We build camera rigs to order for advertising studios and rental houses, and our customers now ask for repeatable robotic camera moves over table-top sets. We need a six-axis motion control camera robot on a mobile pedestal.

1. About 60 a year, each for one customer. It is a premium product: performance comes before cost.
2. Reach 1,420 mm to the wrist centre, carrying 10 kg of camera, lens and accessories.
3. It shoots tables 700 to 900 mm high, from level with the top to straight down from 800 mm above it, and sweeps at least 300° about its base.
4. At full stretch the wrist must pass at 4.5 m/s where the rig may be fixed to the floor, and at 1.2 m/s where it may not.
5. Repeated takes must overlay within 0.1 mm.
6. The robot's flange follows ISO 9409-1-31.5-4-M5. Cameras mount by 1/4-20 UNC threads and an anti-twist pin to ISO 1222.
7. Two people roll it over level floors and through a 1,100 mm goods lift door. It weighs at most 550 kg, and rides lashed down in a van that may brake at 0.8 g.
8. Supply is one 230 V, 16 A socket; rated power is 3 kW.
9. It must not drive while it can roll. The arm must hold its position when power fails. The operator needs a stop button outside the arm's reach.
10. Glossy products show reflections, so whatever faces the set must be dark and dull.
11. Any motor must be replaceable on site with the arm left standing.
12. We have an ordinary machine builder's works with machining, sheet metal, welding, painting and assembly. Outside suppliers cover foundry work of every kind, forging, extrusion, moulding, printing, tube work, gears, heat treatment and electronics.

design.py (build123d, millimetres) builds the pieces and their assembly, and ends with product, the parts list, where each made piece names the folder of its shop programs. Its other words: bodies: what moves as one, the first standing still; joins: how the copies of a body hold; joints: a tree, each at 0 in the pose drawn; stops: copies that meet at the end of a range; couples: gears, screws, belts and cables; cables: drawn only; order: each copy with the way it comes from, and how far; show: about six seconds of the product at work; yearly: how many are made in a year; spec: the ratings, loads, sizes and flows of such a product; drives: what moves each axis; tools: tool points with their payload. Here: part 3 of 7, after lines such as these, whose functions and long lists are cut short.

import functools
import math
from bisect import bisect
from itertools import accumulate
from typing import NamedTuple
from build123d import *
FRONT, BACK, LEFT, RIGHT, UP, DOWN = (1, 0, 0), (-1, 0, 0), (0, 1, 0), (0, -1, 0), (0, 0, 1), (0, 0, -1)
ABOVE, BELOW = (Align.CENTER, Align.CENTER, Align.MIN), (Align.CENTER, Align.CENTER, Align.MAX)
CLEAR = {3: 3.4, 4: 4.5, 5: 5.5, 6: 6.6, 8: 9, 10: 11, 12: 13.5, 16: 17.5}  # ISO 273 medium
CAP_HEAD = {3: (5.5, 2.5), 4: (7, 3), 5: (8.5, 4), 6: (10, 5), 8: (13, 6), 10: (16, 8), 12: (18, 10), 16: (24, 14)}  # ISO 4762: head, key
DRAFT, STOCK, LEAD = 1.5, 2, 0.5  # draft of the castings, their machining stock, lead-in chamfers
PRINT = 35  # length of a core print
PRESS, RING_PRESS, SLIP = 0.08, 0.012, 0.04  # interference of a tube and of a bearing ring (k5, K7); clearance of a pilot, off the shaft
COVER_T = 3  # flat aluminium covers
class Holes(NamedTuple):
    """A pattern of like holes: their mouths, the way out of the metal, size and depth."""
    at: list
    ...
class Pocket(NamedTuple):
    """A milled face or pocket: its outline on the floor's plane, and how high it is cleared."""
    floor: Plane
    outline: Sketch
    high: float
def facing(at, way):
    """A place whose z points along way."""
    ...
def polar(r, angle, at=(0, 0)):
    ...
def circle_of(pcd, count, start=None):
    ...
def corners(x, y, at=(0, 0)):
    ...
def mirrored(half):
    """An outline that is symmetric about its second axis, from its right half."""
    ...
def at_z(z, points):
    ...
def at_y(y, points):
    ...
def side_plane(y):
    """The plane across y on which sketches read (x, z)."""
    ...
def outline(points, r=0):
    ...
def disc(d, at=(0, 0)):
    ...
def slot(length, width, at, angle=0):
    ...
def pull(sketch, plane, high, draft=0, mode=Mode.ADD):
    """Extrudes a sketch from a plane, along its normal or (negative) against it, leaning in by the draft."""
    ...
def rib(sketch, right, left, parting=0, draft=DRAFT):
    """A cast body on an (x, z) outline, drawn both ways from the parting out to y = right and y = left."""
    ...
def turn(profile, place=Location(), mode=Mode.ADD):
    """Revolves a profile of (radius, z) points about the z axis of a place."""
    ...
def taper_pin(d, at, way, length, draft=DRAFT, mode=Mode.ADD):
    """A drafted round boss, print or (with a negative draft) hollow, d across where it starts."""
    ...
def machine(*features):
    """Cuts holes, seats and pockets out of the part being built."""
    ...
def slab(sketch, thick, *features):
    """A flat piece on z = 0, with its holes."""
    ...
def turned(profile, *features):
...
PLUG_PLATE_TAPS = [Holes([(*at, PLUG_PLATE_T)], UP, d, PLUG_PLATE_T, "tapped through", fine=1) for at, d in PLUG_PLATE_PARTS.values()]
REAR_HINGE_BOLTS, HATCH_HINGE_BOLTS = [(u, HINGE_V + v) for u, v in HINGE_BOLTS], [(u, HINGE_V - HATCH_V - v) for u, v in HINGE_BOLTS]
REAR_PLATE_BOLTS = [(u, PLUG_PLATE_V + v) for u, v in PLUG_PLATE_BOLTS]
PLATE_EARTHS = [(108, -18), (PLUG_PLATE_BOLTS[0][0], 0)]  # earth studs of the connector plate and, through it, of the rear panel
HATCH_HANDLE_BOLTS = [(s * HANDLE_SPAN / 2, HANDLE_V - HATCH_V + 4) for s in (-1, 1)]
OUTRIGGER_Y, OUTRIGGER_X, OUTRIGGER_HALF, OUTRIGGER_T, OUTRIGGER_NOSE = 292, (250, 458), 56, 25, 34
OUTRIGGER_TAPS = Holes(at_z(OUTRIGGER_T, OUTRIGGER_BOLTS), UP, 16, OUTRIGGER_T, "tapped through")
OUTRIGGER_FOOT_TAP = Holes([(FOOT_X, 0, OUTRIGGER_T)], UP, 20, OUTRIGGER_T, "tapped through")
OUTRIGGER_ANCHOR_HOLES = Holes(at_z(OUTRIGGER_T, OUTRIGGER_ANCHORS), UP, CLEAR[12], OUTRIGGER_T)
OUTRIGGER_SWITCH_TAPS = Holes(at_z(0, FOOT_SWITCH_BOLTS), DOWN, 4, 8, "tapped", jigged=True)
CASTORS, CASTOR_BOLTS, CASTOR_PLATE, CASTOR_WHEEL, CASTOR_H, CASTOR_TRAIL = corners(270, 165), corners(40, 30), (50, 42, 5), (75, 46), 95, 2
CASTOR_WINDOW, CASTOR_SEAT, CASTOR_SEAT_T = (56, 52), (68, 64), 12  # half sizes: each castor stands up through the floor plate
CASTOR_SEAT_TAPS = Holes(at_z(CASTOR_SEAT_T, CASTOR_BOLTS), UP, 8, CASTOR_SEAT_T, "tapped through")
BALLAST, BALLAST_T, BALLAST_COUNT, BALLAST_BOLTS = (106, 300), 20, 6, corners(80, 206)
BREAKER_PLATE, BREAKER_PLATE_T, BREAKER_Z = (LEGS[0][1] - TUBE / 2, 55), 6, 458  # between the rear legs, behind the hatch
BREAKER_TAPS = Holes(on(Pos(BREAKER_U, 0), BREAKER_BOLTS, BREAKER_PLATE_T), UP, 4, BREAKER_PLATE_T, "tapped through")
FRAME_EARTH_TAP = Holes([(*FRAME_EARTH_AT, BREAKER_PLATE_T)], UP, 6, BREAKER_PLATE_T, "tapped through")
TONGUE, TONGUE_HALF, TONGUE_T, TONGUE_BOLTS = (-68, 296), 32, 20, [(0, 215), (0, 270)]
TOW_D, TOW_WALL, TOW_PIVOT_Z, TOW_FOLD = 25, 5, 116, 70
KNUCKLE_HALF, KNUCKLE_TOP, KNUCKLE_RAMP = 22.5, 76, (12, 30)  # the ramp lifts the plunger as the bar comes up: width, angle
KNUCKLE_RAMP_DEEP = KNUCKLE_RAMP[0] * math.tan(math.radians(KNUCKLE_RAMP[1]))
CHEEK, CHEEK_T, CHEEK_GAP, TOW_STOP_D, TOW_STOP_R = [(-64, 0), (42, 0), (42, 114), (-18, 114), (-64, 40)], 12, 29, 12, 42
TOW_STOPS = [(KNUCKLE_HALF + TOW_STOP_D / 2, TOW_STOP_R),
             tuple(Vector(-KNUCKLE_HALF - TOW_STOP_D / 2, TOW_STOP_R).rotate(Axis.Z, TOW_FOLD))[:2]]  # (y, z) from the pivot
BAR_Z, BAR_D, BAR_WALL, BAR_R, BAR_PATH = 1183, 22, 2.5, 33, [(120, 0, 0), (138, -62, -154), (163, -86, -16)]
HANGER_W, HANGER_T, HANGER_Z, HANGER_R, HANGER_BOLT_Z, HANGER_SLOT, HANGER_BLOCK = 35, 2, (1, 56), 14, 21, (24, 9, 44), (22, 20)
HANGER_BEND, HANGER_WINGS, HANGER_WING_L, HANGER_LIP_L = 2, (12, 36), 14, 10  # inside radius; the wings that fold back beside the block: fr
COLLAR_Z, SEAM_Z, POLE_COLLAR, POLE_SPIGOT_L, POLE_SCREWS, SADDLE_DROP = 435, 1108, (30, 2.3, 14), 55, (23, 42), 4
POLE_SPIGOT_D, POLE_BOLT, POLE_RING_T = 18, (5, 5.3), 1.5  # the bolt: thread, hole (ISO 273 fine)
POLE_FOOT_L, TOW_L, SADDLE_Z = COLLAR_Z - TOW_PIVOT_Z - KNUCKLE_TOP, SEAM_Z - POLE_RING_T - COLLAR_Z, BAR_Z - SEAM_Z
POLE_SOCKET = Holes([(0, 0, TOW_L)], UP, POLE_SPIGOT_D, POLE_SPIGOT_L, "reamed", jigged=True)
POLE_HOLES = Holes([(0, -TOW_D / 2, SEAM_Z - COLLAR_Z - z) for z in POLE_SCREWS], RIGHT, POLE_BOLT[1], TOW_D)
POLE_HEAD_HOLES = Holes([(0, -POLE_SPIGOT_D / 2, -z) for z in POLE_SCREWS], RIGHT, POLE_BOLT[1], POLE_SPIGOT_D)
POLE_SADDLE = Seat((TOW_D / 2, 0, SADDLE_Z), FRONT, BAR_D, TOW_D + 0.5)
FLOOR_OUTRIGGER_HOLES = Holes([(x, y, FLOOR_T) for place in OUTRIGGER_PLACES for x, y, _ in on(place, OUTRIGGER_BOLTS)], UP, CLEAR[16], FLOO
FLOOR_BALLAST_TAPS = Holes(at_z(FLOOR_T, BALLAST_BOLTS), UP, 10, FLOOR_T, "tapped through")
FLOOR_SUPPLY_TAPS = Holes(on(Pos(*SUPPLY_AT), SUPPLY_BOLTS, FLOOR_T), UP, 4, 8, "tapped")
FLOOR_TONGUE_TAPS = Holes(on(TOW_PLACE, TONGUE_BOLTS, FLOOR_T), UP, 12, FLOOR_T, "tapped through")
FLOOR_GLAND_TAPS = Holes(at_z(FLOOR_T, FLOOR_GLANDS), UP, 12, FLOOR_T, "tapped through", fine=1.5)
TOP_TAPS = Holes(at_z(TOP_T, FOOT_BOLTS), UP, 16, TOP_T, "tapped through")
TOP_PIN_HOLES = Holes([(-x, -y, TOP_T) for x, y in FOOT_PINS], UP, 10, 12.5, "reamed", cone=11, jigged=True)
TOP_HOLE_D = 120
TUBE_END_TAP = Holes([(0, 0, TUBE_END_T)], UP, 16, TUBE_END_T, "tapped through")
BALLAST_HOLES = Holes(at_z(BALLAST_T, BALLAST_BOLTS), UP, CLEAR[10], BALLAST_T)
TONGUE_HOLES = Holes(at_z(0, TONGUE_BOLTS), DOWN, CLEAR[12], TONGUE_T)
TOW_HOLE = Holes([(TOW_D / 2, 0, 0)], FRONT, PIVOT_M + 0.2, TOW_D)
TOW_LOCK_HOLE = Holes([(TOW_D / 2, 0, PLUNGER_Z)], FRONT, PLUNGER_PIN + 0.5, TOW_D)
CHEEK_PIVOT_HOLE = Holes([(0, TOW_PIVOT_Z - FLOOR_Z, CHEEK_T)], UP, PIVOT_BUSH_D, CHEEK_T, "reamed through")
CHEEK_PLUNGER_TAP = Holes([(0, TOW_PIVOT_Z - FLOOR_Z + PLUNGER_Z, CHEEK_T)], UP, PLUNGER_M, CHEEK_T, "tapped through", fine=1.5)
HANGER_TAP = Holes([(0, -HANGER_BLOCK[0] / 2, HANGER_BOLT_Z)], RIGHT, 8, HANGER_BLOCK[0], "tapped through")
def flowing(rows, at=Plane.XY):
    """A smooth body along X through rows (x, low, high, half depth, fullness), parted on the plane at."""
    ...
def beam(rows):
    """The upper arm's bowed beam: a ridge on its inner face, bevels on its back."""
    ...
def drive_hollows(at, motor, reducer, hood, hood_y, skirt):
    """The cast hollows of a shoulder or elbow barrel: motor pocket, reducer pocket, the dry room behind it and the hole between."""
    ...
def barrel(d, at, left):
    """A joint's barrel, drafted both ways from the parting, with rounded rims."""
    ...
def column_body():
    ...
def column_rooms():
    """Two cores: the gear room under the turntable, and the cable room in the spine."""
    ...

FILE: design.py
def make_column():
    with BuildPart() as column:
        add(column_body())
        add(list(column_rooms()), mode=Mode.SUBTRACT)
        machine(COLUMN_SOLE, COLUMN_A1_SEAT, COLUMN_TUBE_SEAT, COLUMN_TUBE_HOLE, COLUMN_A1_TAPS, COLUMN_CLAMP_HOLES)
        machine(COLUMN_PAD, COLUMN_PAD_SEAT, COLUMN_PAD_HOLE, COLUMN_PAD_TAPS, *COLUMN_BOX_SPOTS, COLUMN_BOX_TAPS)
        machine(COLUMN_A2_FACE, COLUMN_A2_SEAT, COLUMN_A2_TAPS, COLUMN_HARNESS_HOLE)
        machine(COLUMN_MOTOR_FACE, COLUMN_MOTOR_SEAT, COLUMN_MOTOR_TAPS, COLUMN_WEB_HOLES, *COLUMN_POST_FACES, COLUMN_GUARD_TAPS, *COLUMN_LIFT_TAPS)
        machine(COLUMN_LOOP_FACE, COLUMN_LOOP_TAP, COLUMN_GAUGE_FACE, COLUMN_GAUGE_TAP, *COLUMN_OIL_FACES, *COLUMN_OIL_TAPS, COLUMN_KEY_WAY[0])
        machine(COLUMN_GAUGE_BORE, COLUMN_A2_GAUGE, *COLUMN_OIL_WAYS, COLUMN_KEY_WAY[1])
    return column.part


@functools.cache
def upper_arm_body():
    with BuildPart() as link:
        add(beam(LINK_ROWS))
        for z, d, back, _ in LINK_HUBS:
            near, far = LINK_FACE + STOCK, LINK_BACK - STOCK
            turn([(0, near), (d / 2 - 4, near), (d / 2 - 1, near - 4), (d / 2, LINK_PARTING), (d / 2 - 2, LINK_PARTING - 14), (back / 2, far), (0, far)], facing((0, 0, z), LEFT))
        for z in LINK_LUGS:
            pull(outline(corners(LINK_LUG_SIZE[0] / 2, LINK_LUG_SIZE[1] / 2, (0, z)), 12), side_plane(LINK_PARTING), LINK_PARTING - LINK_LUG_Y - STOCK, 9)
        for (hub, *_), (x, z) in zip(LINK_HUBS, LINK_GAUGES):  # ears for the gauge pin
            angle = math.degrees(math.atan2(z - hub, x))
            rib(slot(3 * GAUGE_EAR_W, GAUGE_EAR_W, polar(-GAUGE_EAR_W, angle, (x, z)), angle), LINK_EAR_BACK, LINK_EAR_Y, LINK_PARTING, 3)
    return link.part


@functools.cache
def upper_arm_room():
    with BuildPart() as room:
        add(beam(LINK_ROOM_ROWS))
        for z, _, _, d in LINK_HUBS:
            floor = LINK_PARTING - STOCK
            turn([(0, floor), (d / 2 - 2, floor), (d / 2, floor - 3), (d / 2, LINK_BACK - STOCK - 1), (d / 2 - 2, LINK_BACK - PRINT), (0, LINK_BACK - PRINT)], facing((0, 0, z), LEFT))
        pull(outline(corners(*LINK_WINDOW, (0, UPPER_ARM / 2)), 10), side_plane(LINK_COVER_Y + 12), PRINT + 12, 2)
    return room.part


def make_upper_arm():
    with BuildPart() as link:
        add(upper_arm_body())
        add(upper_arm_room(), mode=Mode.SUBTRACT)
        machine(*LINK_FACES, *LINK_SEATS, *LINK_BUFFER_SPOTS, *LINK_BUFFER_TAPS)
        machine(*LINK_BACKS, *LINK_FLOORS, *LINK_HOLES, *LINK_HUB_TAPS, LINK_COVER_SEAT, LINK_COVER_TAPS, *LINK_PIN_HOLES, *LINK_GAUGE_HOLES)
        machine(LINK_PLUG_TAP, LINK_CLIP_TAP)
    return link.part

@functools.cache
def elbow_housing_body():
    with BuildPart() as housing:
        add(flowing(ELBOW_ROWS, Plane.XZ))
        barrel(ELBOW_D, (0, 0), ELBOW_RIM_Y)
        rib(outline([(x + math.copysign(1.5, x - 200), z + math.copysign(1.5, z)) for x, z in BAY_FRAME], 6), CARRIER_Y - STOCK, 0)  # frame of the bay
        rib(outline([(150, -54), (311, -54), (311, 0), (150, 0)], 8), 0, BELLY_Y)
        rib(outline(corners(20, 10, (ELBOW_END_X - 17.5, ELBOW_OFFSET - A4_GAUGE_R + 3)), 2), -GAUGE_BOSS_W / 2, GAUGE_BOSS_W / 2)  # boss of the A4 gauge
        for points, half in TOP_PADS:
            rib(outline(points, 5), -half, half)
        rib(outline(GAUGE_RIB, 8), *GAUGE_RIB_Y)
        for x, z in BRACKET_BOSSES:
            taper_pin(21, (x, 0, z), LEFT, BRACKET_Y + STOCK)
        for x, z in A3_POSTS:
            taper_pin(STOP_POST_D + 2, (x, 0, z), RIGHT, -STOP_POST_Y)
        extrude(outline(ELBOW_SLOPE), ELBOW_D, both=True, mode=Mode.SUBTRACT)
        drive_hollows((0, 0), ELBOW_MOTOR, A3_REDUCER, ELBOW_BORE, ELBOW_RIM_Y, ELBOW_SKIRT_BORE)
    return housing.part


@functools.cache
def elbow_housing_room():
    bore, mouth = A4_REDUCER.body / 2 - 3, A4_REDUCER.flange / 2 - 2
    with BuildPart() as room:
        add(flowing(ELBOW_ROOM_ROWS, Plane.XZ))
        turn([(0, -34), (bore, -34), (bore, STOCK), (mouth, STOCK), (mouth, 18 + PRINT), (0, 21 + PRINT)], A4_PLACE)
        pull(outline(CARRIER_WINDOW, 4), side_plane(BELLY_Y - 8), BELLY_Y - 8 - CARRIER_Y + STOCK)
        pull(outline(CARRIER_WINDOW, 4), side_plane(CARRIER_Y - STOCK), PRINT, 2)
        pull(outline(ELBOW_NECK_ROOM, 4), side_plane(2), 40)
        taper_pin(ELBOW_HOLE_D, Vector(ELBOW_HOLE_AT) + (0, 0, 26), DOWN, 26 + PRINT, 0)  # way out for the leads
        pull(outline(SIDE_WINDOW, 8), side_plane(35), -25 - PRINT, 2)
    return room.part


def make_elbow_housing():
    with BuildPart() as housing:
        add(elbow_housing_body())
        add(elbow_housing_room(), mode=Mode.SUBTRACT)
        machine(ELBOW_A3_FACE, ELBOW_A3_SEAT, ELBOW_A3_TAPS, ELBOW_CARRIER_FACE, ELBOW_CARRIER_TAPS, ELBOW_CARRIER_PINS)
        machine(ELBOW_MOTOR_FACE, ELBOW_MOTOR_SEAT, ELBOW_MOTOR_TAPS, ELBOW_COVER_SEAT, ELBOW_COVER_TAPS)
        machine(*ELBOW_BOSS_FACES, ELBOW_BRACKET_TAPS, ELBOW_FILL_SPOT, ELBOW_FILL_TAP, ELBOW_CLIP_TAP, ELBOW_DIMPLE, ELBOW_SPARE_SPOT, ELBOW_SPARE_TAP)
        machine(ELBOW_END, ELBOW_A4_RECESS, ELBOW_A4_SEAT, ELBOW_A4_TAPS, ELBOW_CLAMP_HOLES, ELBOW_A3_GAUGE, ELBOW_A4_GAUGE, ELBOW_KEY_WAY[0])
        machine(ELBOW_KEY_WAY[1], ELBOW_WALL_HOLE)
    return housing.part


def fork_outline(start, inset=0, r=0):
    """The fork seen from the side, from x = start to its round end about A5."""
    h, end = FORK_HALF_H - inset, FORK_R - inset
    with BuildSketch() as sketch:
        with BuildLine():
            Polyline((FOREARM, end), (FORK_KNEE, h), (start, h), (start, -h), (FORK_KNEE, -h), (FOREARM, -end))
            ThreePointArc((FOREARM, -end), (FOREARM + end, 0), (FOREARM, end))
        make_face()
        if r:
            fillet(sketch.vertices().group_by(Axis.X)[0], r)
    return sketch.sketch


def fork_cuts(side):
    """Cover face and belt pocket of one fork arm; the right one keeps a thicker floor round its bearing."""
    plane, belt = Plane(WRIST_SIDES[side]), fork_outline(FORK_X + 4, FORK_WALL, 5.5)
    face = Pocket(plane.offset(FORK_Y), outline(corners(100, 66, (FORK_X + 100, 0)), 11), COVER_Y - FORK_Y + 2)
    if side == 0:
        return [face, Pocket(plane.offset(FORK_FLOOR), belt, FORK_Y - FORK_FLOOR + 1)]
    motor = outline([(FORK_X + 4, -2), (606, -2), (606, 40.5), (FORK_KNEE, FORK_HALF_H - FORK_WALL), (FORK_X + 4, FORK_HALF_H - FORK_WALL)], 5.5)
    return [face, Pocket(plane.offset(BEARING_FLOOR), belt, FORK_Y - BEARING_FLOOR + 1), Pocket(plane.offset(FORK_FLOOR), motor, BEARING_FLOOR - FORK_FLOOR + 1)]


@functools.cache
def forearm_body():
    with BuildPart() as fork:
        pull(fork_outline(FORK_X - 4), side_plane(FORK_Y + 6), 2 * FORK_Y + 12)
        with BuildSketch(mode=Mode.PRIVATE) as plan:
            Polygon(*corners(110, FORK_Y + STOCK + 1.5, (FORK_X + 90, 0)), align=None)
            with Locations((CROTCH_X + 100, 0)):
                RectangleRounded(200, 2 * FORK_GAP, 3, mode=Mode.SUBTRACT)
        extrude(plan.sketch, FORK_HALF_H + 2, both=True, taper=1.1, mode=Mode.INTERSECT)
    with BuildPart() as wedge:  # boss of the A5 gauge
        pull(outline(corners(15, GAUGE_BOSS_W / 2 + 1, (CROTCH_X - 16.2, 0)), 3), Plane.XY.offset(4 - FORK_HALF_H), -22, DRAFT)
        split(bisect_by=Plane(FOREARM_A5_GAUGE.at[0], z_dir=-Vector(A5_GAUGE_WAY)))
    with BuildPart() as forearm:
        add(flowing([(x, -w, w, h, n) for x, w, h, n in FOREARM_ROWS]))
        start, end = FOREARM_ROWS[0][0], FOREARM_ROWS[-1][0]
        extrude(outline(corners((end - start) / 2 - 0.1, 100, ((start + end) / 2, 0))), 60, both=True, taper=1.1, mode=Mode.INTERSECT)  # draft of both ends
        add([fork.part, wedge.part])
        pull(outline(corners((A4_GAUGE_L + STOCK) / 2, GAUGE_BOSS_W / 2, (FOREARM_X + (A4_GAUGE_L - STOCK) / 2 + 0.4, 0)), 2), Plane.XY.offset(14 - A4_GAUGE_R), -21, DRAFT)  # boss of the A4 gauge
    return forearm.part


@functools.cache
def forearm_room():
    with BuildPart() as room:
        add(flowing([(x, -w, w, h, n) for x, w, h, n in FOREARM_ROOM_ROWS]))
        turn([(0, -PRINT - 5), (A4_COLLAR_D / 2 - 3, -PRINT - 3), (A4_COLLAR_D / 2 - 3, 20), (0, 20)], facing((FOREARM_X, 0, 0), FRONT))
        turn([(0, -12), (CROTCH_HOLE / 2, -12), (CROTCH_HOLE / 2, PRINT), (0, PRINT + 2)], CROTCH_PLACE)
        pull(outline(corners(*BELLY_WINDOW), 6), Plane(BELLY_PLACE).offset(-14), PRINT + 14, 2)
    return room.part


def make_forearm():
    with BuildPart() as forearm:
        add(forearm_body())
        add(forearm_room(), mode=Mode.SUBTRACT)
        machine(FOREARM_END, FOREARM_A4_SEAT, FOREARM_TUBE_SEAT, FOREARM_BACK_FACE, FOREARM_A4_HOLES)
        machine(*fork_cuts(0), *fork_cuts(1), *FOREARM_WINDOWS, *FOREARM_COVER_TAPS, *FOREARM_PLATE_TAPS)
        machine(FOREARM_A5_SEAT, FOREARM_A5_TAPS, FOREARM_BEARING_SEAT, FOREARM_BEARING_HOLE, FOREARM_KEEPER_TAPS)
        machine(FOREARM_SIDE_SEAT, FOREARM_SIDE_WINDOW, FOREARM_SIDE_TAPS)
        machine(FOREARM_CROTCH_FACE, FOREARM_CROTCH_TAPS, FOREARM_BELLY_SEAT, FOREARM_BELLY_TAPS, FOREARM_PIN_HOLE, FOREARM_A4_GAUGE, FOREARM_A5_GAUGE)
    return forearm.part


# ================================================================ covers and plates of the arm
def pierced(sketch, *holes):
    """An outline less its cut-outs: sketches, or (diameter, centres)."""
    with BuildSketch() as flat:
        add(sketch)
        for hole in holes:
            if isinstance(hole, tuple):
                with Locations(*hole[1]):
                    Circle(hole[0] / 2, mode=Mode.SUBTRACT)
            else:
                add(hole, mode=Mode.SUBTRACT)
    return flat.sketch


def base_panel_flat():
    low, high = BASE_PANEL_Z
    return pierced(outline(corners(BASE_PANEL_HALF, (high - low) / 2, (0, (high + low) / 2)), 3),
                   outline(corners(MOTOR_PLUG_CUT[0] / 2, MOTOR_PLUG_CUT[1] / 2, MOTOR_PLUG_AT), 3),
                   outline(corners(OPTION_CUT[0] / 2, OPTION_CUT[1] / 2, OPTION_AT), 3), (CLEAR[5], [p[:2] for p in BASE_PANEL_SCREWS.at]), (CLEAR[6], [EARTH_AT]))


BASE_PANEL_DRILLING = [MOTOR_PLUG_TAPS, OPTION_TAPS, RESOLVER_TAPS, *BASE_SOCKET_TAPS]


def make_base_panel():
    return slab(base_panel_flat(), BASE_PANEL_T, *BASE_PANEL_DRILLING)


def make_base_lid():
    return slab(pierced(outline(corners(35, BASE_PANEL_HALF - 2, (BOX_X + 35, 0)), 3), disc(RING_D + 6), (CLEAR[4], BASE_LID_BOLTS), (GAUGE_D + 2, [A1_GAUGE_AT])), BASE_LID_T)


def make_lid_block():
    return slab(outline(corners(LID_BLOCK[0] / 2, LID_BLOCK[0] / 2)), LID_BLOCK[1])


def make_cable_guard():
    return slab(pierced(outline(GUARD, 8), (CLEAR[6], GUARD_BOLTS)), GUARD_T)


def hub_cover(hub):
    return slab(pierced(disc(LINK_HUBS[hub][2]), (HUB_COVER_HOLE, [(0, 0)]), (CLEAR[4], HUB_COVER_BOLTS[hub])), COVER_T)


def make_shoulder_cover():
    return hub_cover(0)


def make_elbow_cover():
    return hub_cover(1)


def make_arm_cover():
    return slab(pierced(outline(corners(*LINK_COVER), 8), (CLEAR[4], LINK_COVER_BOLTS), (CLEAR[5], [(0, 0)])), COVER_T)


def clamp_ring(unit):
    """Spreads the load of an output's screws over the cast floor."""
    wide = 20
    return slab(pierced(disc(unit.out_pcd + wide), disc(unit.out_pcd - wide), (CLEAR[unit.out_m], unit.out_bolts)), CLAMP_RING_T)


def make_shoulder_clamp_ring():
    return clamp_ring(A2_REDUCER)


def make_elbow_clamp_ring():
    return clamp_ring(A3_REDUCER)


def make_side_cover():
    with BuildSketch() as flat:
        add(outline(SIDE_COVER, 8))
        offset(amount=-PANEL_GAP)
    return slab(pierced(flat.sketch, (CLEAR[4], SIDE_COVER_BOLTS)), COVER_T)


def make_belly_cover():
    return slab(pierced(outline(corners(*BELLY_COVER), 6), (CLEAR[3], BELLY_BOLTS)), COVER_T)


def make_crotch_cover():
    return slab(pierced(disc(CROTCH_COVER_D), (CLEAR[3], CROTCH_BOLTS)), CROTCH_COVER_T)


def make_forearm_cover():
    return slab(pierced(outline(corners(*FOREARM_COVER), 6), (CLEAR[3], FOREARM_COVER_BOLTS), (CLEAR[5], [LEAD_CLAMP_AT])), COVER_T)


CARRIER_DRILLING = [CARRIER_HOLES, CARRIER_LUG_HOLES, *CARRIER_PIN_HOLES]
HARNESS_PLATE_DRILLING = [CARRIER_EARTH_TAP, BAY_POST_TAP, *HARNESS_TAPS, HARNESS_PLATE_HOLES]


def make_motor_carrier():
    return slab(outline(CARRIER, 4), CARRIER_T, *CARRIER_DRILLING)


def make_harness_plate():
    return slab(outline(HARNESS_PLATE, 4), CARRIER_T, *HARNESS_PLATE_DRILLING)


ROLL_HALF, LUG_TOP = ROLL_MOTOR.square / 2, A4_CENTRES + LUG_HALF
LUG = outline([(CARRIER_Y, -ROLL_HALF), (ROLL_HALF, -ROLL_HALF), (LUG_HALF, A4_CENTRES / 2), (LUG_HALF, LUG_TOP - LUG_CORNER), (LUG_HALF - LUG_CORNER, LUG_TOP), (CARRIER_Y, LUG_TOP)], 2)
MOTOR_FLANGE = outline([(MOTOR_FLANGE_BACK, -ROLL_HALF), (ROLL_HALF, -ROLL_HALF), (ROLL_HALF, ROLL_HALF), (MOTOR_FLANGE_BACK, ROLL_HALF)], 3)
MOTOR_FLANGE_SPIGOT = disc(MOTOR_SPIGOT[1] - SLIP)


def make_motor_lug():
    with BuildPart() as lug:
        extrude(LUG, LUG_L, dir=UP)
        machine(LUG_GEAR_ROOM, LUG_SEAL_SEAT, LUG_FLANGE_TAPS, LUG_FOOT_TAPS, LUG_PIN_HOLES)
        machine(LUG_PINION_ROOM, LUG_RING_SEAT, LUG_TUBE_HOLE)
    return lug.part


def make_motor_flange():
    with BuildPart() as flange:
        extrude(MOTOR_FLANGE, MOTOR_FLANGE_T, dir=UP)
        pull(MOTOR_FLANGE_SPIGOT, Plane.XY.offset(MOTOR_FLANGE_T), MOTOR_SPIGOT[2])
        machine(MOTOR_FLANGE_SEAT, MOTOR_FLANGE_NOTCH, MOTOR_FLANGE_TAPS, MOTOR_FLANGE_HOLES)
        machine(MOTOR_FLANGE_BORE)
    return flange.part


def motor_plate_flat():
    """Its slots let the motor slide to tighten the belt."""
    return pierced(outline(MOTOR_PLATE, 4), (WRIST_MOTOR.pilot + 0.4, [(0, 0)]), *(slot(7.5, CLEAR[4], at) for at in MOTOR_PLATE_SLOTS))


def make_motor_plate():
    return slab(motor_plate_flat(), MOTOR_PLATE_T, MOTOR_PLATE_TAPS)


def make_wrist_cover():
    high = COVER_Y - FORK_Y
    with BuildPart() as cover:
        extrude(fork_outline(FORK_X + PANEL_GAP, r=11), high, dir=UP)
        fillet(cover.edges().group_by(Axis.Z)[-1], WRIST_COVER_EDGE)
        extrude(fork_outline(FORK_X + 6, WRIST_COVER_RIM, 4), high - WRIST_COVER_WALL, dir=UP, mode=Mode.SUBTRACT)
        for at, angle in zip(WRIST_COVER_BOLTS, WRIST_COVER_WAYS):
            notch = slot(2 * WRIST_COVER_NOTCH, WRIST_COVER_NOTCH, polar(WRIST_COVER_NOTCH / 2, angle, at), angle)
            pull(notch, Plane.XY.offset(WRIST_COVER_FOOT), high, mode=Mode.SUBTRACT)
        machine(Holes(at_z(WRIST_COVER_FOOT, WRIST_COVER_BOLTS), UP, CLEAR[3], WRIST_COVER_FOOT))
    return cover.part


# ================================================================ gears, shafts and tubes
def toothed(gear):
    """Involute teeth of 20 degrees; one stands on +x."""
    pitch, root = gear.module * gear.teeth / 2, gear.tip - 2.25 * gear.module
    base = pitch * math.cos(math.radians(20))

    def half(r):
        roll = math.acos(min(1, base / r))
        return math.degrees((math.pi * gear.module - 2 * gear.backlash) / (4 * pitch) + math.tan(math.radians(20)) - math.radians(20) - math.tan(roll) + roll)

    start = max(root + 0.3 * gear.module, base)
    radii, step, edges = [start + (gear.tip - start) * k / 2 for k in range(3)], 360 / gear.teeth, []
    for k in range(gear.teeth):
        up, down = ([polar(r, k * step + s * half(r)) for r in radii] for s in (-1, 1))
        feet = [polar(root, k * step + a) for a in (-half(start), half(start), step - half(start))]
        edges += [Edge.make_line(feet[0], up[0]), Edge.make_three_point_arc(*up), Edge.make_three_point_arc(up[2], polar(gear.tip, k * step), down[2]),
                  Edge.make_three_point_arc(*down[::-1]), Edge.make_line(down[0], feet[1]), Edge.make_three_point_arc(feet[1], polar(root, (k + 0.5) * step), feet[2])]
    return Face(Wire(edges))


def hobbed(profile, gear, *features):
    with BuildPart() as piece:
        turn(profile)
        extrude(Face(disc(2 * gear.tip + 2).wire(), [toothed(gear).outer_wire()]).moved(Pos(0, 0, -1)), gear.face + 1, dir=UP, mode=Mode.SUBTRACT)
        machine(*features)
    return piece.part


def gear_blank(gear, bore, hub):
    """A ring gear, centred by a recess on the reducer's input."""
    r = gear.tip + 0.01
    return [(bore / 2, GEAR_RECESS), (hub / 2, GEAR_RECESS), (hub / 2, LEAD), (hub / 2 + LEAD, 0), (r - LEAD, 0), (r, LEAD), (r, gear.face - LEAD), (r - LEAD, gear.face), (bore / 2, gear.face)]

A1_GEAR_BLANK, A4_GEAR_BLANK = gear_blank(A1_GEAR, A1_GEAR_BORE, A1_HUB_D), gear_blank(A4_GEAR, A4_REDUCER.bore, A4_HUB_D)
A1_PINION_BLANK = [(0, 0), (A1_PINION.tip - LEAD, 0), (A1_PINION.tip + 0.01, LEAD), (A1_PINION.tip + 0.01, A1_PINION.face), (A1_NECK_D / 2, A1_PINION.face),
                   (A1_NECK_D / 2, A1_PINION.face + A1_NECK_L), (A1_SLEEVE_D / 2, A1_PINION.face + A1_NECK_L), (A1_SLEEVE_D / 2, A1_PINION_L),
                   (MAIN_MOTOR.shaft / 2 + LEAD, A1_PINION_L), (MAIN_MOTOR.shaft / 2, A1_PINION_L - LEAD),
                   (MAIN_MOTOR.shaft / 2, A1_PINION_L - A1_SLEEVE_BORE_L), (0, A1_PINION_L - A1_SLEEVE_BORE_L)]
A4_PINION_BLANK = [(ROLL_MOTOR.shaft / 2, 0), (A4_PINION.tip - LEAD, 0), (A4_PINION.tip + 0.01, LEAD), (A4_PINION.tip + 0.01, A4_PINION.face), (A4_SLEEVE_D / 2, A4_PINION.face),
                   (A4_SLEEVE_D / 2, A4_PINION_L), (ROLL_MOTOR.shaft / 2 + LEAD, A4_PINION_L), (ROLL_MOTOR.shaft / 2, A4_PINION_L - LEAD)]


def make_a1_gear():
    return hobbed(A1_GEAR_BLANK, A1_GEAR, A1_GEAR_HOLES)


def make_a1_pinion():
    return hobbed(A1_PINION_BLANK, A1_PINION, A1_PINION_TAPS)


def make_a4_gear():
    return hobbed(A4_GEAR_BLANK, A4_GEAR, A4_GEAR_HOLES)


def make_a4_pinion():
    return hobbed(A4_PINION_BLANK, A4_PINION, A4_PINION_TAPS)


def cable_tube(bore, d, seat, seat_l, length):
    """A tube whose collar, at its far end, is pressed into a link; its mouths are chamfered for the cables, and its near end leads into a lip seal."""
    r, collar = bore / 2, (seat + PRESS) / 2
    return [(r + 0.3, 0), (d / 2 - 0.4, 0), (d / 2, 1.5), (d / 2, length - seat_l), (collar, length - seat_l), (collar, length - LEAD), (collar - LEAD, length), (r + LEAD, length), (r, length - LEAD), (r, 0.3)]


A1_TUBE = cable_tube(A1_TUBE_BORE, A1_TUBE_D, A1_COLLAR_D, A1_TUBE_Z[1] - GEAR_ROOM_Z, A1_TUBE_Z[1] - A1_TUBE_Z[0])
A4_TUBE = cable_tube(A4_TUBE_BORE, A4_TUBE_D, A4_COLLAR_D, 9.5, FOREARM_WALL_X - A4_TUBE_X)


def make_a1_cable_tube():
    return turned(A1_TUBE)


def make_a4_cable_tube():
    return turned(A4_TUBE)


# ================================================================ wrist head
def head_side():
    with BuildSketch() as side:
        Circle(HEAD_HALF)
        Rectangle(HEAD_X, 2 * HEAD_HALF, align=(Align.MIN, Align.CENTER))
    return side.sketch


HEAD_FRONT = outline(corners(HEAD_HALF, HEAD_HALF), HEAD_CORNER)


def make_wrist_head():
    with BuildPart() as head:
        pull(head_side(), side_plane(HEAD_HALF), 2 * HEAD_HALF)
        pull(HEAD_FRONT, Plane.YZ.offset(-HEAD_X), 2 * HEAD_X, mode=Mode.INTERSECT)
        machine(HEAD_A5_RECESS, HEAD_A5_SEAT, HEAD_ROOM, HEAD_DATUM, HEAD_A6_SEAT, HEAD_THROAT)
        machine(HEAD_A5_HOLES, HEAD_JOURNAL_TAPS, HEAD_A6_TAPS, HEAD_GAUGE_HOLE, HEAD_DIMPLE)
    return head.part


def journal_profile():
    """Spigot, lip and bearing seat outside; inside, two seats for the cross shaft with a shoulder between."""
    spigot, lip, seat = (HEAD_ROOM_D - SLIP) / 2, JOURNAL_LIP[0] / 2, (FORK_BEARING[0] + RING_PRESS) / 2
    _, bore, wide = SHAFT_BEARING
    r, low = (bore - RING_PRESS) / 2, -JOURNAL_SPIGOT
    return [(r + LEAD, low), (spigot - LEAD, low), (spigot, low + LEAD), (spigot, 0), (lip, 0), (lip, JOURNAL_LIP[1]), (seat, JOURNAL_LIP[1]),
            (seat, JOURNAL_L - LEAD), (seat - LEAD, JOURNAL_L), (r + LEAD, JOURNAL_L), (r, JOURNAL_L - LEAD), (r, JOURNAL_L - wide), (r - 1.5, JOURNAL_L - wide),
            (r - 1.5, low + wide), (r, low + wide), (r, low + LEAD)]


def make_journal():
    return turned(journal_profile(), JOURNAL_HOLES, JOURNAL_JACKS)


def cross_shaft_profile():
    """Its bearings sit tight; gear, spacer and pulley slide on."""
    r, seat = (SHAFT_BEARING[0] - SLIP / 2) / 2, (SHAFT_BEARING[0] + RING_PRESS / 2) / 2
    (low, high), top, step = CROSS_SHAFT_Y, HEAD_HALF - JOURNAL_SPIGOT, HEAD_HALF + JOURNAL_L
    return [(0, low), (r - LEAD, low), (r, low + LEAD), (r, MITRE_BACK), (COLLAR_D / 2, MITRE_BACK), (COLLAR_D / 2, top), (seat, top), (seat, step), (r, step + 1),
            (r, high - LEAD), (r - LEAD, high), (0, high)]


SHAFT_FLATS = [Pocket(Plane.YZ.offset(SHAFT_FLAT), outline(corners(6, (high - low) / 2, (0, (high + low) / 2))), 3) for low, high in CROSS_SHAFT_FLATS]


def make_cross_shaft():
    return turned(cross_shaft_profile(), *SHAFT_FLATS)


def cap_profile():
    spigot, r, step = (A6_REDUCER.flange - SLIP) / 2, HEAD_HALF - 0.5, HEAD_X - A6_SEAT_X - A6_REDUCER.flange_t + 0.3
    bore, land, seat = CAP_BORE / 2, SEAL[0] / 2 + 1, CAP_L - SEAL[2]
    return [(bore, 0), (spigot - LEAD, 0), (spigot, LEAD), (spigot, step), (r, step), (r, CAP_L - 1), (r - 1, CAP_L), (SEAL[1] / 2 + 0.3, CAP_L), (SEAL[1] / 2, CAP_L - 0.3),
            (SEAL[1] / 2, seat), (land, seat), (land, seat - 4), (bore, seat - 4)]


def make_wrist_cap():
    return turned(cap_profile(), CAP_HOLES, CAP_TICK)


def flange_profile():
    """The face that the camera mount seats on follows ISO 9409-1-31.5-4-M5."""
    r, spigot, recess = FLANGE_D / 2, (FLANGE_SPIGOT[0] - SLIP) / 2, TOOL_RECESS[0] / 2
    rim, step = TOOL_RIM[0] / 2, FLANGE_T - TOOL_RIM[1]
    return [(0, -FLANGE_SPIGOT[1]), (spigot - LEAD, -FLANGE_SPIGOT[1]), (spigot, LEAD - FLANGE_SPIGOT[1]), (spigot, 0), (r - 1, 0), (r, 1), (r, step - LEAD), (r - LEAD, step), (rim, step), (rim, FLANGE_T - LEAD), (rim - LEAD, FLANGE_T),
            (recess + LEAD, FLANGE_T), (recess, FLANGE_T - LEAD), (recess, FLANGE_T - TOOL_RECESS[1]), (0, FLANGE_T - TOOL_RECESS[1])]


def make_tool_flange():
    return turned(flange_profile(), FLANGE_HOLES, FLANGE_TAPS, FLANGE_PIN_HOLE, FLANGE_TICK)


# ================================================================ camera mount
def neck_profile():
    spigot, r, rim, under = (TOOL_RECESS[0] - SLIP) / 2, NECK_D / 2, COUPLER_D / 2, NECK_L - NECK_FLANGE_T
    return [(0, -3), (spigot - LEAD, -3), (spigot, LEAD - 3), (spigot, 0), (r - LEAD, 0), (r, LEAD), (r, under), (rim - 1, under), (rim, under + 1), (rim, NECK_L - LEAD), (rim - LEAD, NECK_L), (0, NECK_L)]


def make_camera_neck():
    return turned(neck_profile(), NECK_HOLES, NECK_PIN_HOLE, NECK_TAPS, NECK_MOUNT_HOLES)


COUPLER = [(COUPLER_BORE / 2, 0), (COUPLER_D / 2 - LEAD, 0), (COUPLER_D / 2, LEAD), (COUPLER_D / 2, COUPLER_T - LEAD), (COUPLER_D / 2 - LEAD, COUPLER_T), (COUPLER_BORE / 2, COUPLER_T)]


def make_camera_spacer():
    return turned(COUPLER, COUPLER_HOLES, COUPLER_PIN_HOLES)


def camera_plate_flat():
    return outline(corners((PLATE_X[1] - PLATE_X[0]) / 2, PLATE_HALF, (sum(PLATE_X) / 2, 0)), 5)


def make_camera_plate():
    return slab(camera_plate_flat(), PLATE_T, PLATE_HOLES, PLATE_PIN_HOLES, PLATE_SHOE_HOLES, PLATE_GRID)


def make_camera_shoe():
    return slab(outline(corners(*SHOE), 5), SHOE_T, SHOE_TAPS, SHOE_HOLES, SHOE_PIN_HOLE)


# ================================================================ signal box and boards
SIGNAL_OUTLINE = outline(corners(SIGNAL_BOX[0] / 2, SIGNAL_BOX[1] / 2), 3)
SIGNAL_ROOM = Pocket(Plane.XY.offset(SIGNAL_FLOOR), outline(corners(SIGNAL_BOX[0] / 2 - SIGNAL_WALL, SIGNAL_BOX[1] / 2 - SIGNAL_WALL), 19), -SIGNAL_FLOOR)


def make_signal_box():
    with BuildPart() as box:
        extrude(SIGNAL_OUTLINE, SIGNAL_BOX[2], dir=DOWN)
        machine(SIGNAL_ROOM, SIGNAL_TAPS, SIGNAL_BOARD_TAPS, SIGNAL_END_TAPS, SIGNAL_END_HOLE, SIGNAL_LEAD_TAP, SIGNAL_LENS_TAP)
    return box.part


def make_gland_plate():
    return slab(pierced(outline(corners(SIGNAL_BOX[1] / 2 - 2, SIGNAL_BOX[2] / 2), 3), (CLEAR[3], GLAND_PLATE_BOLTS)), GLAND_PLATE_T, GLAND_TAP)


BRACKET_RELIEF = [(BRACKET_X[0], 52), (-SIGNAL_BOX[0] / 2, 30), (-SIGNAL_BOX[0] / 2, -SIGNAL_BOX[1] / 2), (BRACKET_X[0], -SIGNAL_BOX[1] / 2)]
BRACKET_HOLES = Holes(at_y(BRACKET_Y + BRACKET_T, BRACKET_BOLTS), LEFT, CLEAR[6], BRACKET_T)
BRACKET_LID_HOLES = Holes(at_z(BRACKET_T, SIGNAL_BOLTS), UP, CLEAR[4], BRACKET_T)


def make_signal_bracket():
    """It is the lid of the box too."""
    near, far = BRACKET_Y + BRACKET_T, -SIGNAL_BOX[1] / 2
    with BuildSketch(Plane.YZ.offset(BRACKET_X[0])) as section:
        Polygon((far, 0), (near, 0), (near, BRACKET_H), (BRACKET_Y, BRACKET_H), (BRACKET_Y, BRACKET_T), (far, BRACKET_T), align=None)
        fillet([v for v in section.vertices() if (v.X, v.Y) == (near, 0)], BRACKET_R + BRACKET_T)
        fillet([v for v in section.vertices() if (v.X, v.Y) == (BRACKET_Y, BRACKET_T)], BRACKET_R)
    with BuildPart() as bracket:
        extrude(section.sketch, BRACKET_X[1] - BRACKET_X[0], dir=FRONT)
        fillet(bracket.edges().filter_by(Axis.Y).group_by(Axis.Z)[-1], 5)
        extrude(outline(BRACKET_RELIEF), BRACKET_T, dir=UP, mode=Mode.SUBTRACT)
        machine(BRACKET_HOLES, BRACKET_LID_HOLES)
    return bracket.part


def board(size, bolts):
    return slab(pierced(outline(corners(size[0] / 2, size[1] / 2)), (BOARD_HOLE, bolts)), BOARD_T)


def make_signal_board():
    return board(SIGNAL_BOARD, SIGNAL_BOARD_BOLTS)


def make_resolver_board():
    return board(RESOLVER_BOARD, RESOLVER_BOLTS)


# ================================================================ pedestal
def floor_flat():
    x, y = FLOOR_HALF
    return pierced(outline(mirrored([(x - FLOOR_CORNER, -y), (x, FLOOR_CORNER - y), (x, y - FLOOR_CORNER), (x - FLOOR_CORNER, y)]), 10),
                   *(outline(corners(*CASTOR_WINDOW, at), 10) for at in CASTORS))


FLOOR_VENTS = Holes(at_z(FLOOR_T, [*LEGS, (0, HITCH_Y), (0, -HITCH_Y)]), UP, 8, FLOOR_T)  # vents of the welded tubes
FLOOR_DRILLING = [FLOOR_OUTRIGGER_HOLES, FLOOR_BALLAST_TAPS, FLOOR_SUPPLY_TAPS, FLOOR_TONGUE_TAPS, FLOOR_GLAND_TAPS, FLOOR_VENTS]


def make_floor_plate():
    return slab(floor_flat(), FLOOR_T, *FLOOR_DRILLING)


def make_castor_seat():
    return slab(outline(corners(*CASTOR_SEAT), 10), CASTOR_SEAT_T, CASTOR_SEAT_TAPS)


def top_flat():
    return pierced(outline(corners(TOP_HALF[0] - PANEL_GAP, TOP_HALF[1] - PANEL_GAP), 3), disc(TOP_HOLE_D))


def make_top_plate():
    return slab(top_flat(), TOP_T, TOP_TAPS, TOP_PIN_HOLES)


def box_section(side, wall, r):
    return pierced(outline(corners(side / 2, side / 2), r), outline(corners(side / 2 - wall, side / 2 - wall), r - wall))


def make_leg():
    return slab(box_section(TUBE, TUBE_WALL, TUBE_R), LEG_L)


def make_cross_tube():
    return slab(box_section(TUBE, TUBE_WALL, TUBE_R), 2 * CROSS_HALF)


def make_hitch_socket():
    return slab(box_section(HITCH, HITCH_WALL, HITCH_WALL + 2), HITCH_L)


def make_tube_end():
    return slab(outline(corners(TUBE_END / 2, TUBE_END / 2), 3), TUBE_END_T, TUBE_END_TAP)


def make_panel_boss():
    """Its foot is mitred to lie on a leg."""
    with BuildPart() as boss:
        Cylinder(BOSS_D / 2, 2 * BOSS_L, align=BELOW)
        split(bisect_by=Plane((0, 0, -BOSS_L), z_dir=(0, -SIN_LEAN, COS_LEAN)))
        machine(BOSS_TAP)
    return boss.part


def make_panel_post():
    return slab(outline(POST), POST_T, POST_TAP)


def make_breaker_plate():
    return slab(outline(corners(*BREAKER_PLATE)), BREAKER_PLATE_T, BREAKER_TAPS, FRAME_EARTH_TAP)


def outrigger_flat():
    (back, nose), half = OUTRIGGER_X, OUTRIGGER_HALF
    return outline([(back, -half), (nose - OUTRIGGER_NOSE, -half), (nose, OUTRIGGER_NOSE - half), (nose, half - OUTRIGGER_NOSE), (nose - OUTRIGGER_NOSE, half), (back, half)], 3)


OUTRIGGER_DRILLING = [OUTRIGGER_TAPS, OUTRIGGER_FOOT_TAP, OUTRIGGER_ANCHOR_HOLES, OUTRIGGER_SWITCH_TAPS]


def make_outrigger():
    return slab(outrigger_flat(), OUTRIGGER_T, *OUTRIGGER_DRILLING)


def make_ballast_plate():
    return slab(outline(corners(*BALLAST), 10), BALLAST_T, BALLAST_HOLES)


def vents(top):
    return [((i - (VENT_COUNT[0] - 1) / 2) * VENT_PITCH[0], top - j * VENT_PITCH[1]) for j in range(VENT_COUNT[1]) for i in range(VENT_COUNT[0])]


def side_flat():
    top, wide = TOP_HALF[0] - PANEL_EDGE_V * SIN_LEAN, TOP_HALF[0] + FLARE
    notch = CROSS_X - TUBE_END / 2 - 1
    high, low = ((CROSS_Z - PEDESTAL_H + s * (TUBE_END / 2 + 2)) / COS_LEAN for s in (1, -1))
    half = [(HITCH / 2 + 2, HITCH_V), (HITCH / 2 + 2, -PANEL_L), (wide, -PANEL_L), (wide, low), (notch, low), (notch, high), (wide, high), (wide, -KINK), (top, PANEL_EDGE_V)]
    return pierced(outline(mirrored(half)), (CLEAR[6], SIDE_BOLTS), (VENT_D, vents(VENT_V)))


def make_side_panel():
    return slab(side_flat(), PANEL_T)


def end_flat(*cuts):
    top, wide = TOP_HALF[1] - PANEL_EDGE_V * SIN_LEAN - PANEL_GAP, TOP_HALF[1] + FLARE - PANEL_GAP
    return pierced(outline(mirrored([(wide, -PANEL_L), (wide, -KINK), (top, PANEL_EDGE_V)])), (CLEAR[6], END_BOLTS), (VENT_D, vents(VENT_V - 20)), *cuts)


def rear_flat():
    nuts = outline(corners(HINGE[0], 8, (0, HINGE_V - HINGE_BOLTS[0][1] - 3)), 3)  # room for the hinge's nuts
    return end_flat(outline(corners(HATCH[0] - HATCH_LAP, HATCH[1] - HATCH_LAP - 2, (0, HATCH_V)), 6), nuts, slot(*SLOT, SLOT_AT, 90),
                    outline(corners(PLUG_PLATE[0] - 18, PLUG_PLATE[1] - 7, (0, PLUG_PLATE_V)), 4),
                    (CLEAR[3], REAR_HINGE_BOLTS), (CLEAR[4], REAR_PLATE_BOLTS), (CLEAR[6], [(PLATE_EARTHS[1][0], PLUG_PLATE_V)]))


def make_rear_panel():
    return slab(rear_flat(), PANEL_T)


def make_front_panel():
    return slab(end_flat(), PANEL_T)


FACET_OUT = (PANEL_L - KINK) * SIN_LEAN / math.sqrt(2)  # half its base, and how far that stands out from its apex
FACET_DROP = (PANEL_L - KINK) * COS_LEAN
FACET_PLACES = [Location(Plane((x * (TOP_HALF[0] + FLARE), y * (TOP_HALF[1] + FLARE), PEDESTAL_H - KINK * COS_LEAN), x_dir=(-y, x, 0),
                               z_dir=(x * FACET_DROP, y * FACET_DROP, math.sqrt(2) * FACET_OUT))) for y in (-1, 1) for x in (-1, 1)]


def make_corner_facet():
    high = math.hypot(FACET_DROP, FACET_OUT)
    return slab(outline(mirrored([(FACET_OUT, -high), (8 * FACET_OUT / high, -8)])), PANEL_T)


def hatch_flat():
    return pierced(outline(corners(*HATCH), 8), (CLEAR[4], HATCH_HANDLE_BOLTS), (CLEAR[3], HATCH_HINGE_BOLTS))


def make_hatch():
    return slab(hatch_flat(), PANEL_T)


def connector_flat():
    return pierced(outline(corners(*PLUG_PLATE), 6), (CLEAR[4], PLUG_PLATE_BOLTS), (CLEAR[6], PLATE_EARTHS))


def make_connector_plate():
    return slab(connector_flat(), PLUG_PLATE_T, *PLUG_PLATE_TAPS)


# ================================================================ tow bar
def tongue_flat():
    return outline(corners(TONGUE_HALF, (TONGUE[1] - TONGUE[0]) / 2, (0, sum(TONGUE) / 2)), 8)


def make_tow_tongue():
    return slab(tongue_flat(), TONGUE_T, TONGUE_HOLES)


def make_tow_cheek():
    pivot = TOW_PIVOT_Z - FLOOR_Z
    return slab(pierced(outline(CHEEK, 2), (TOW_STOP_D + 0.3, [(y, pivot + z) for y, z in TOW_STOPS])), CHEEK_T, CHEEK_PIVOT_HOLE, CHEEK_PLUNGER_TAP)


def make_stop_pin():
    return turned(ring(0, TOW_STOP_D, 0, CHEEK_GAP + 2 * CHEEK_T))


def make_tow_knuckle():
    x, y = TOW_D / 2, KNUCKLE_HALF
    with BuildPart() as knuckle:
        pull(outline([(x, -y), (x, y - KNUCKLE_RAMP[0]), (x - KNUCKLE_RAMP_DEEP, y), (-x, y), (-x, -y)]), Plane.XY.offset(-y), y + KNUCKLE_TOP)
        machine(TOW_HOLE, TOW_LOCK_HOLE)
    return knuckle.part


def make_pole_foot():
    return turned(ring(0, TOW_D, 0, POLE_FOOT_L))


def make_pole_collar():
    d, wall, length = POLE_COLLAR
    return turned(ring(d - 2 * wall, d, 0, length))

def make_tow_pole():
    with BuildPart() as pole:
        turn(ring(TOW_D - 2 * TOW_WALL, TOW_D, 0, TOW_L))
        machine(POLE_SOCKET)
        machine(POLE_HOLES)
    return pole.part


def pole_head_profile():
    r, spigot, top = TOW_D / 2, (POLE_SPIGOT_D - SLIP) / 2, SADDLE_Z - SADDLE_DROP
    return [(0, -POLE_SPIGOT_L), (spigot - 1, -POLE_SPIGOT_L), (spigot, 1 - POLE_SPIGOT_L), (spigot, 0), (r - 1, 0), (r, 1), (r, top), (0, top)]


def make_pole_head():
    return turned(pole_head_profile(), POLE_SADDLE, POLE_HEAD_HOLES)


BAR_POINTS = [*((-x, y, z) for x, y, z in reversed(BAR_PATH)), *BAR_PATH]


def make_handlebar():
    with BuildPart() as bar:
        with BuildLine() as path:
            FilletPolyline(*BAR_POINTS, radius=BAR_R)
        with BuildSketch(Plane(BAR_POINTS[0], z_dir=Vector(BAR_POINTS[1]) - Vector(BAR_POINTS[0]))):
            Circle(BAR_D / 2)
            Circle(BAR_D / 2 - BAR_WALL, mode=Mode.SUBTRACT)
        sweep(path=path.line)
    return bar.part


def make_hanger_block():
    with BuildPart() as block:
        pull(outline(corners(HANGER_W / 2, HANGER_BLOCK[0] / 2)), Plane.XY.offset(BAR_D / 2), HANGER_BLOCK[1])
        machine(HANGER_TAP)
    return block.part


def hanger_face():
    low, high = HANGER_Z
    with BuildSketch() as flat:
        Polygon(*corners(HANGER_W / 2, (high - low) / 2, (0, (high + low) / 2)), align=None)
        fillet(flat.vertices().group_by(Axis.Y)[-1], HANGER_R)
    return pierced(flat.sketch, slot(*HANGER_SLOT[:2], (0, HANGER_SLOT[2])), (CLEAR[8], [(0, HANGER_BOLT_Z)]))


def hanger_fold(high):
    """Section of a fold that leaves the plate's edge along x and turns up along y."""
    out = HANGER_BEND + HANGER_T
    with BuildSketch() as fold:
        with BuildLine():
            RadiusArc((0, 0), (out, out), -out)
            Polyline((out, out), (out, high), (HANGER_BEND, high), (HANGER_BEND, out))
            RadiusArc((HANGER_BEND, out), (0, HANGER_T), HANGER_BEND)
            Line((0, HANGER_T), (0, 0))
        make_face()
    return fold.sketch


def make_hanger_plate():
    """The hand pendant hooks into its slot and rests on its lip; the wings keep it from turning."""
    half, (low, high) = HANGER_W / 2, HANGER_WINGS
    with BuildPart() as plate:
        extrude(hanger_face(), HANGER_T, dir=UP)
        pull(hanger_fold(HANGER_LIP_L), Plane((half, HANGER_Z[0], 0), x_dir=RIGHT, z_dir=BACK), HANGER_W)
        for s, y in ((1, low), (-1, high)):
            pull(hanger_fold(HANGER_WING_L), Plane((s * half, y, HANGER_T), x_dir=(s, 0, 0), z_dir=(0, s, 0)), high - low)
    return plate.part


# ================================================================ bought: servo motors
def motor_walls(motor):
    """Length of the square body, radius of the room in it, and the front of its rear wall."""
    body, wall = motor.length - motor.cap_l, max(2, motor.square / 28)
    return body, min(motor.square, motor.pcd - CAP_HEAD[motor.m][0] - 3) / 2 - wall, motor.flange_t * 0.8 - body


def make_motor_case(motor):
    body, room, rear = motor_walls(motor)
    half, head, cap = motor.square / 2, CAP_HEAD[motor.m][0], motor.cap / 2
    with BuildSketch() as ribbed:  # grooves at the corners let a key reach the screws
        RectangleRounded(motor.square, motor.square, motor.m / 2)
        with PolarLocations(motor.pcd / 2 + head, 4, 45):
            SlotOverall(3 * head + 3, head + 3, mode=Mode.SUBTRACT)
    with BuildPart() as case:
        extrude(pierced(outline(corners(half, half), motor.m), (CLEAR[motor.m], motor.bolts)), motor.flange_t, dir=DOWN)
        pull(ribbed.sketch.faces().sort_by(SortBy.AREA)[-1], Plane.XY.offset(-motor.flange_t), motor.flange_t - body)
        turn([(0, 0), ((motor.pilot - SLIP) / 2, 0), ((motor.pilot - SLIP) / 2, MOTOR_PILOT_H - LEAD), (motor.pilot / 2 - LEAD, MOTOR_PILOT_H), (0, MOTOR_PILOT_H)])
        turn([(0, -body), (cap, -body), (cap, 2 - motor.length), (cap - 2, -motor.length), (0, -motor.length)])
        if motor.square > 60:
            turn(ring(0, 0.4 * motor.cap, -motor.length - 4, -motor.length))  # screw cap over the shaft's end
            with Locations((0, 0, -motor.length - 4)):
                Box(0.2 * motor.cap, 2, 3, mode=Mode.SUBTRACT)
            with Locations((cap - 6, 0, PLUG_BACK - motor.length)):
                Box(20, 2 * PLUG_Y + PLUG_D + 2, PLUG_D + 6)  # pad of the plugs
            seam, fluted = MOTOR_SHIELD - body, body - MOTOR_SHIELD - motor.flange_t
            pull(pierced(outline(corners(half + 1, half + 1)), outline(corners(half - 0.8, half - 0.8))), Plane.XY.offset(seam), -1, mode=Mode.SUBTRACT)
            with PolarLocations(half, 4):
                with Locations(*((0, share * motor.square, seam) for share in MOTOR_FLUTES)):
                    Box(2, 4, fluted - 4, align=ABOVE, mode=Mode.SUBTRACT)
            for d, high, z, places in ((6, 4, -body, circle_of(1.08 * motor.square, 4, 32)), (8, 10, -body, circle_of(motor.cap - 2, 4)), (5, 3, -body - 10, circle_of(motor.cap + 0.5, 4))):
                with Locations(*at_z(z, places)):
                    Cylinder(d / 2, high, align=BELOW)  # tie screws of the shield; lugs of the end cap, and their screws
            for y, z in EARTH_STUDS:
                taper_pin(7, (half - 1, y, z), FRONT, 6, 0)
        shaft, seat, seal, floor = motor.shaft / 2 + 0.2, 1.1 * motor.shaft, MOTOR_SEAL[0] * motor.shaft / 2, MOTOR_PILOT_H - MOTOR_SEAL[1]
        turn([(0, 3), (seal, 3), (seal, floor), (shaft, floor), (shaft, -motor.flange_t * 0.3), (seat, -motor.flange_t * 0.3), (seat, -motor.flange_t), (room, -motor.flange_t), (room, rear), (seat, rear),
              (seat, -body), (cap - 3, -body - 2), (cap - 3, 3 - motor.length), (0, 3 - motor.length)], mode=Mode.SUBTRACT)
    return case.part


def make_motor_seal(motor):
    """Its lip is drawn into the shaft that it presses on."""
    outside, wide, squeeze = MOTOR_SEAL
    return turned(ring(motor.shaft - 2 * squeeze, outside * motor.shaft, MOTOR_PILOT_H - wide, MOTOR_PILOT_H))


def make_motor_stator(motor):
    body, room, _ = motor_walls(motor)
    return turned(ring(1.2 * room, 2 * room, -0.68 * body, -motor.flange_t - 4))


def make_motor_brake(motor):
    body, room, rear = motor_walls(motor)
    return turned(ring(motor.shaft + 2, 2 * room, rear + 1, -0.72 * body))


def make_motor_resolver(motor):
    body, _, _ = motor_walls(motor)
    return turned(ring(motor.shaft + 1, motor.cap - 6, -body - motor.cap_l / 2, -body - 4))


def make_motor_bearing(motor):
    return turned(ring(motor.shaft + 0.1, 2.2 * motor.shaft, -0.7 * motor.flange_t, 0))


def motor_bearing_places(motor):
    return [Pos(0, 0, -0.3 * motor.flange_t), Pos(0, 0, motor_walls(motor)[2])]


def make_motor_rotor(motor):
    body, room, _ = motor_walls(motor)
    r, pack, end = motor.shaft / 2, 0.6 * room - 0.5, -body - motor.cap_l / 2
    with BuildPart() as rotor:
        turn([(0, end), (r, end), (r, -0.66 * body), (pack, -0.66 * body), (pack, -motor.flange_t - 6), (r, -motor.flange_t - 6), (r, motor.shaft_l - LEAD), (r - LEAD, motor.shaft_l), (0, motor.shaft_l)])
        with Locations((motor.flat, 0, 4)):
            Box(r, 2 * r, motor.shaft_l, align=(Align.MIN, Align.CENTER, Align.MIN), mode=Mode.SUBTRACT)
    return rotor.part
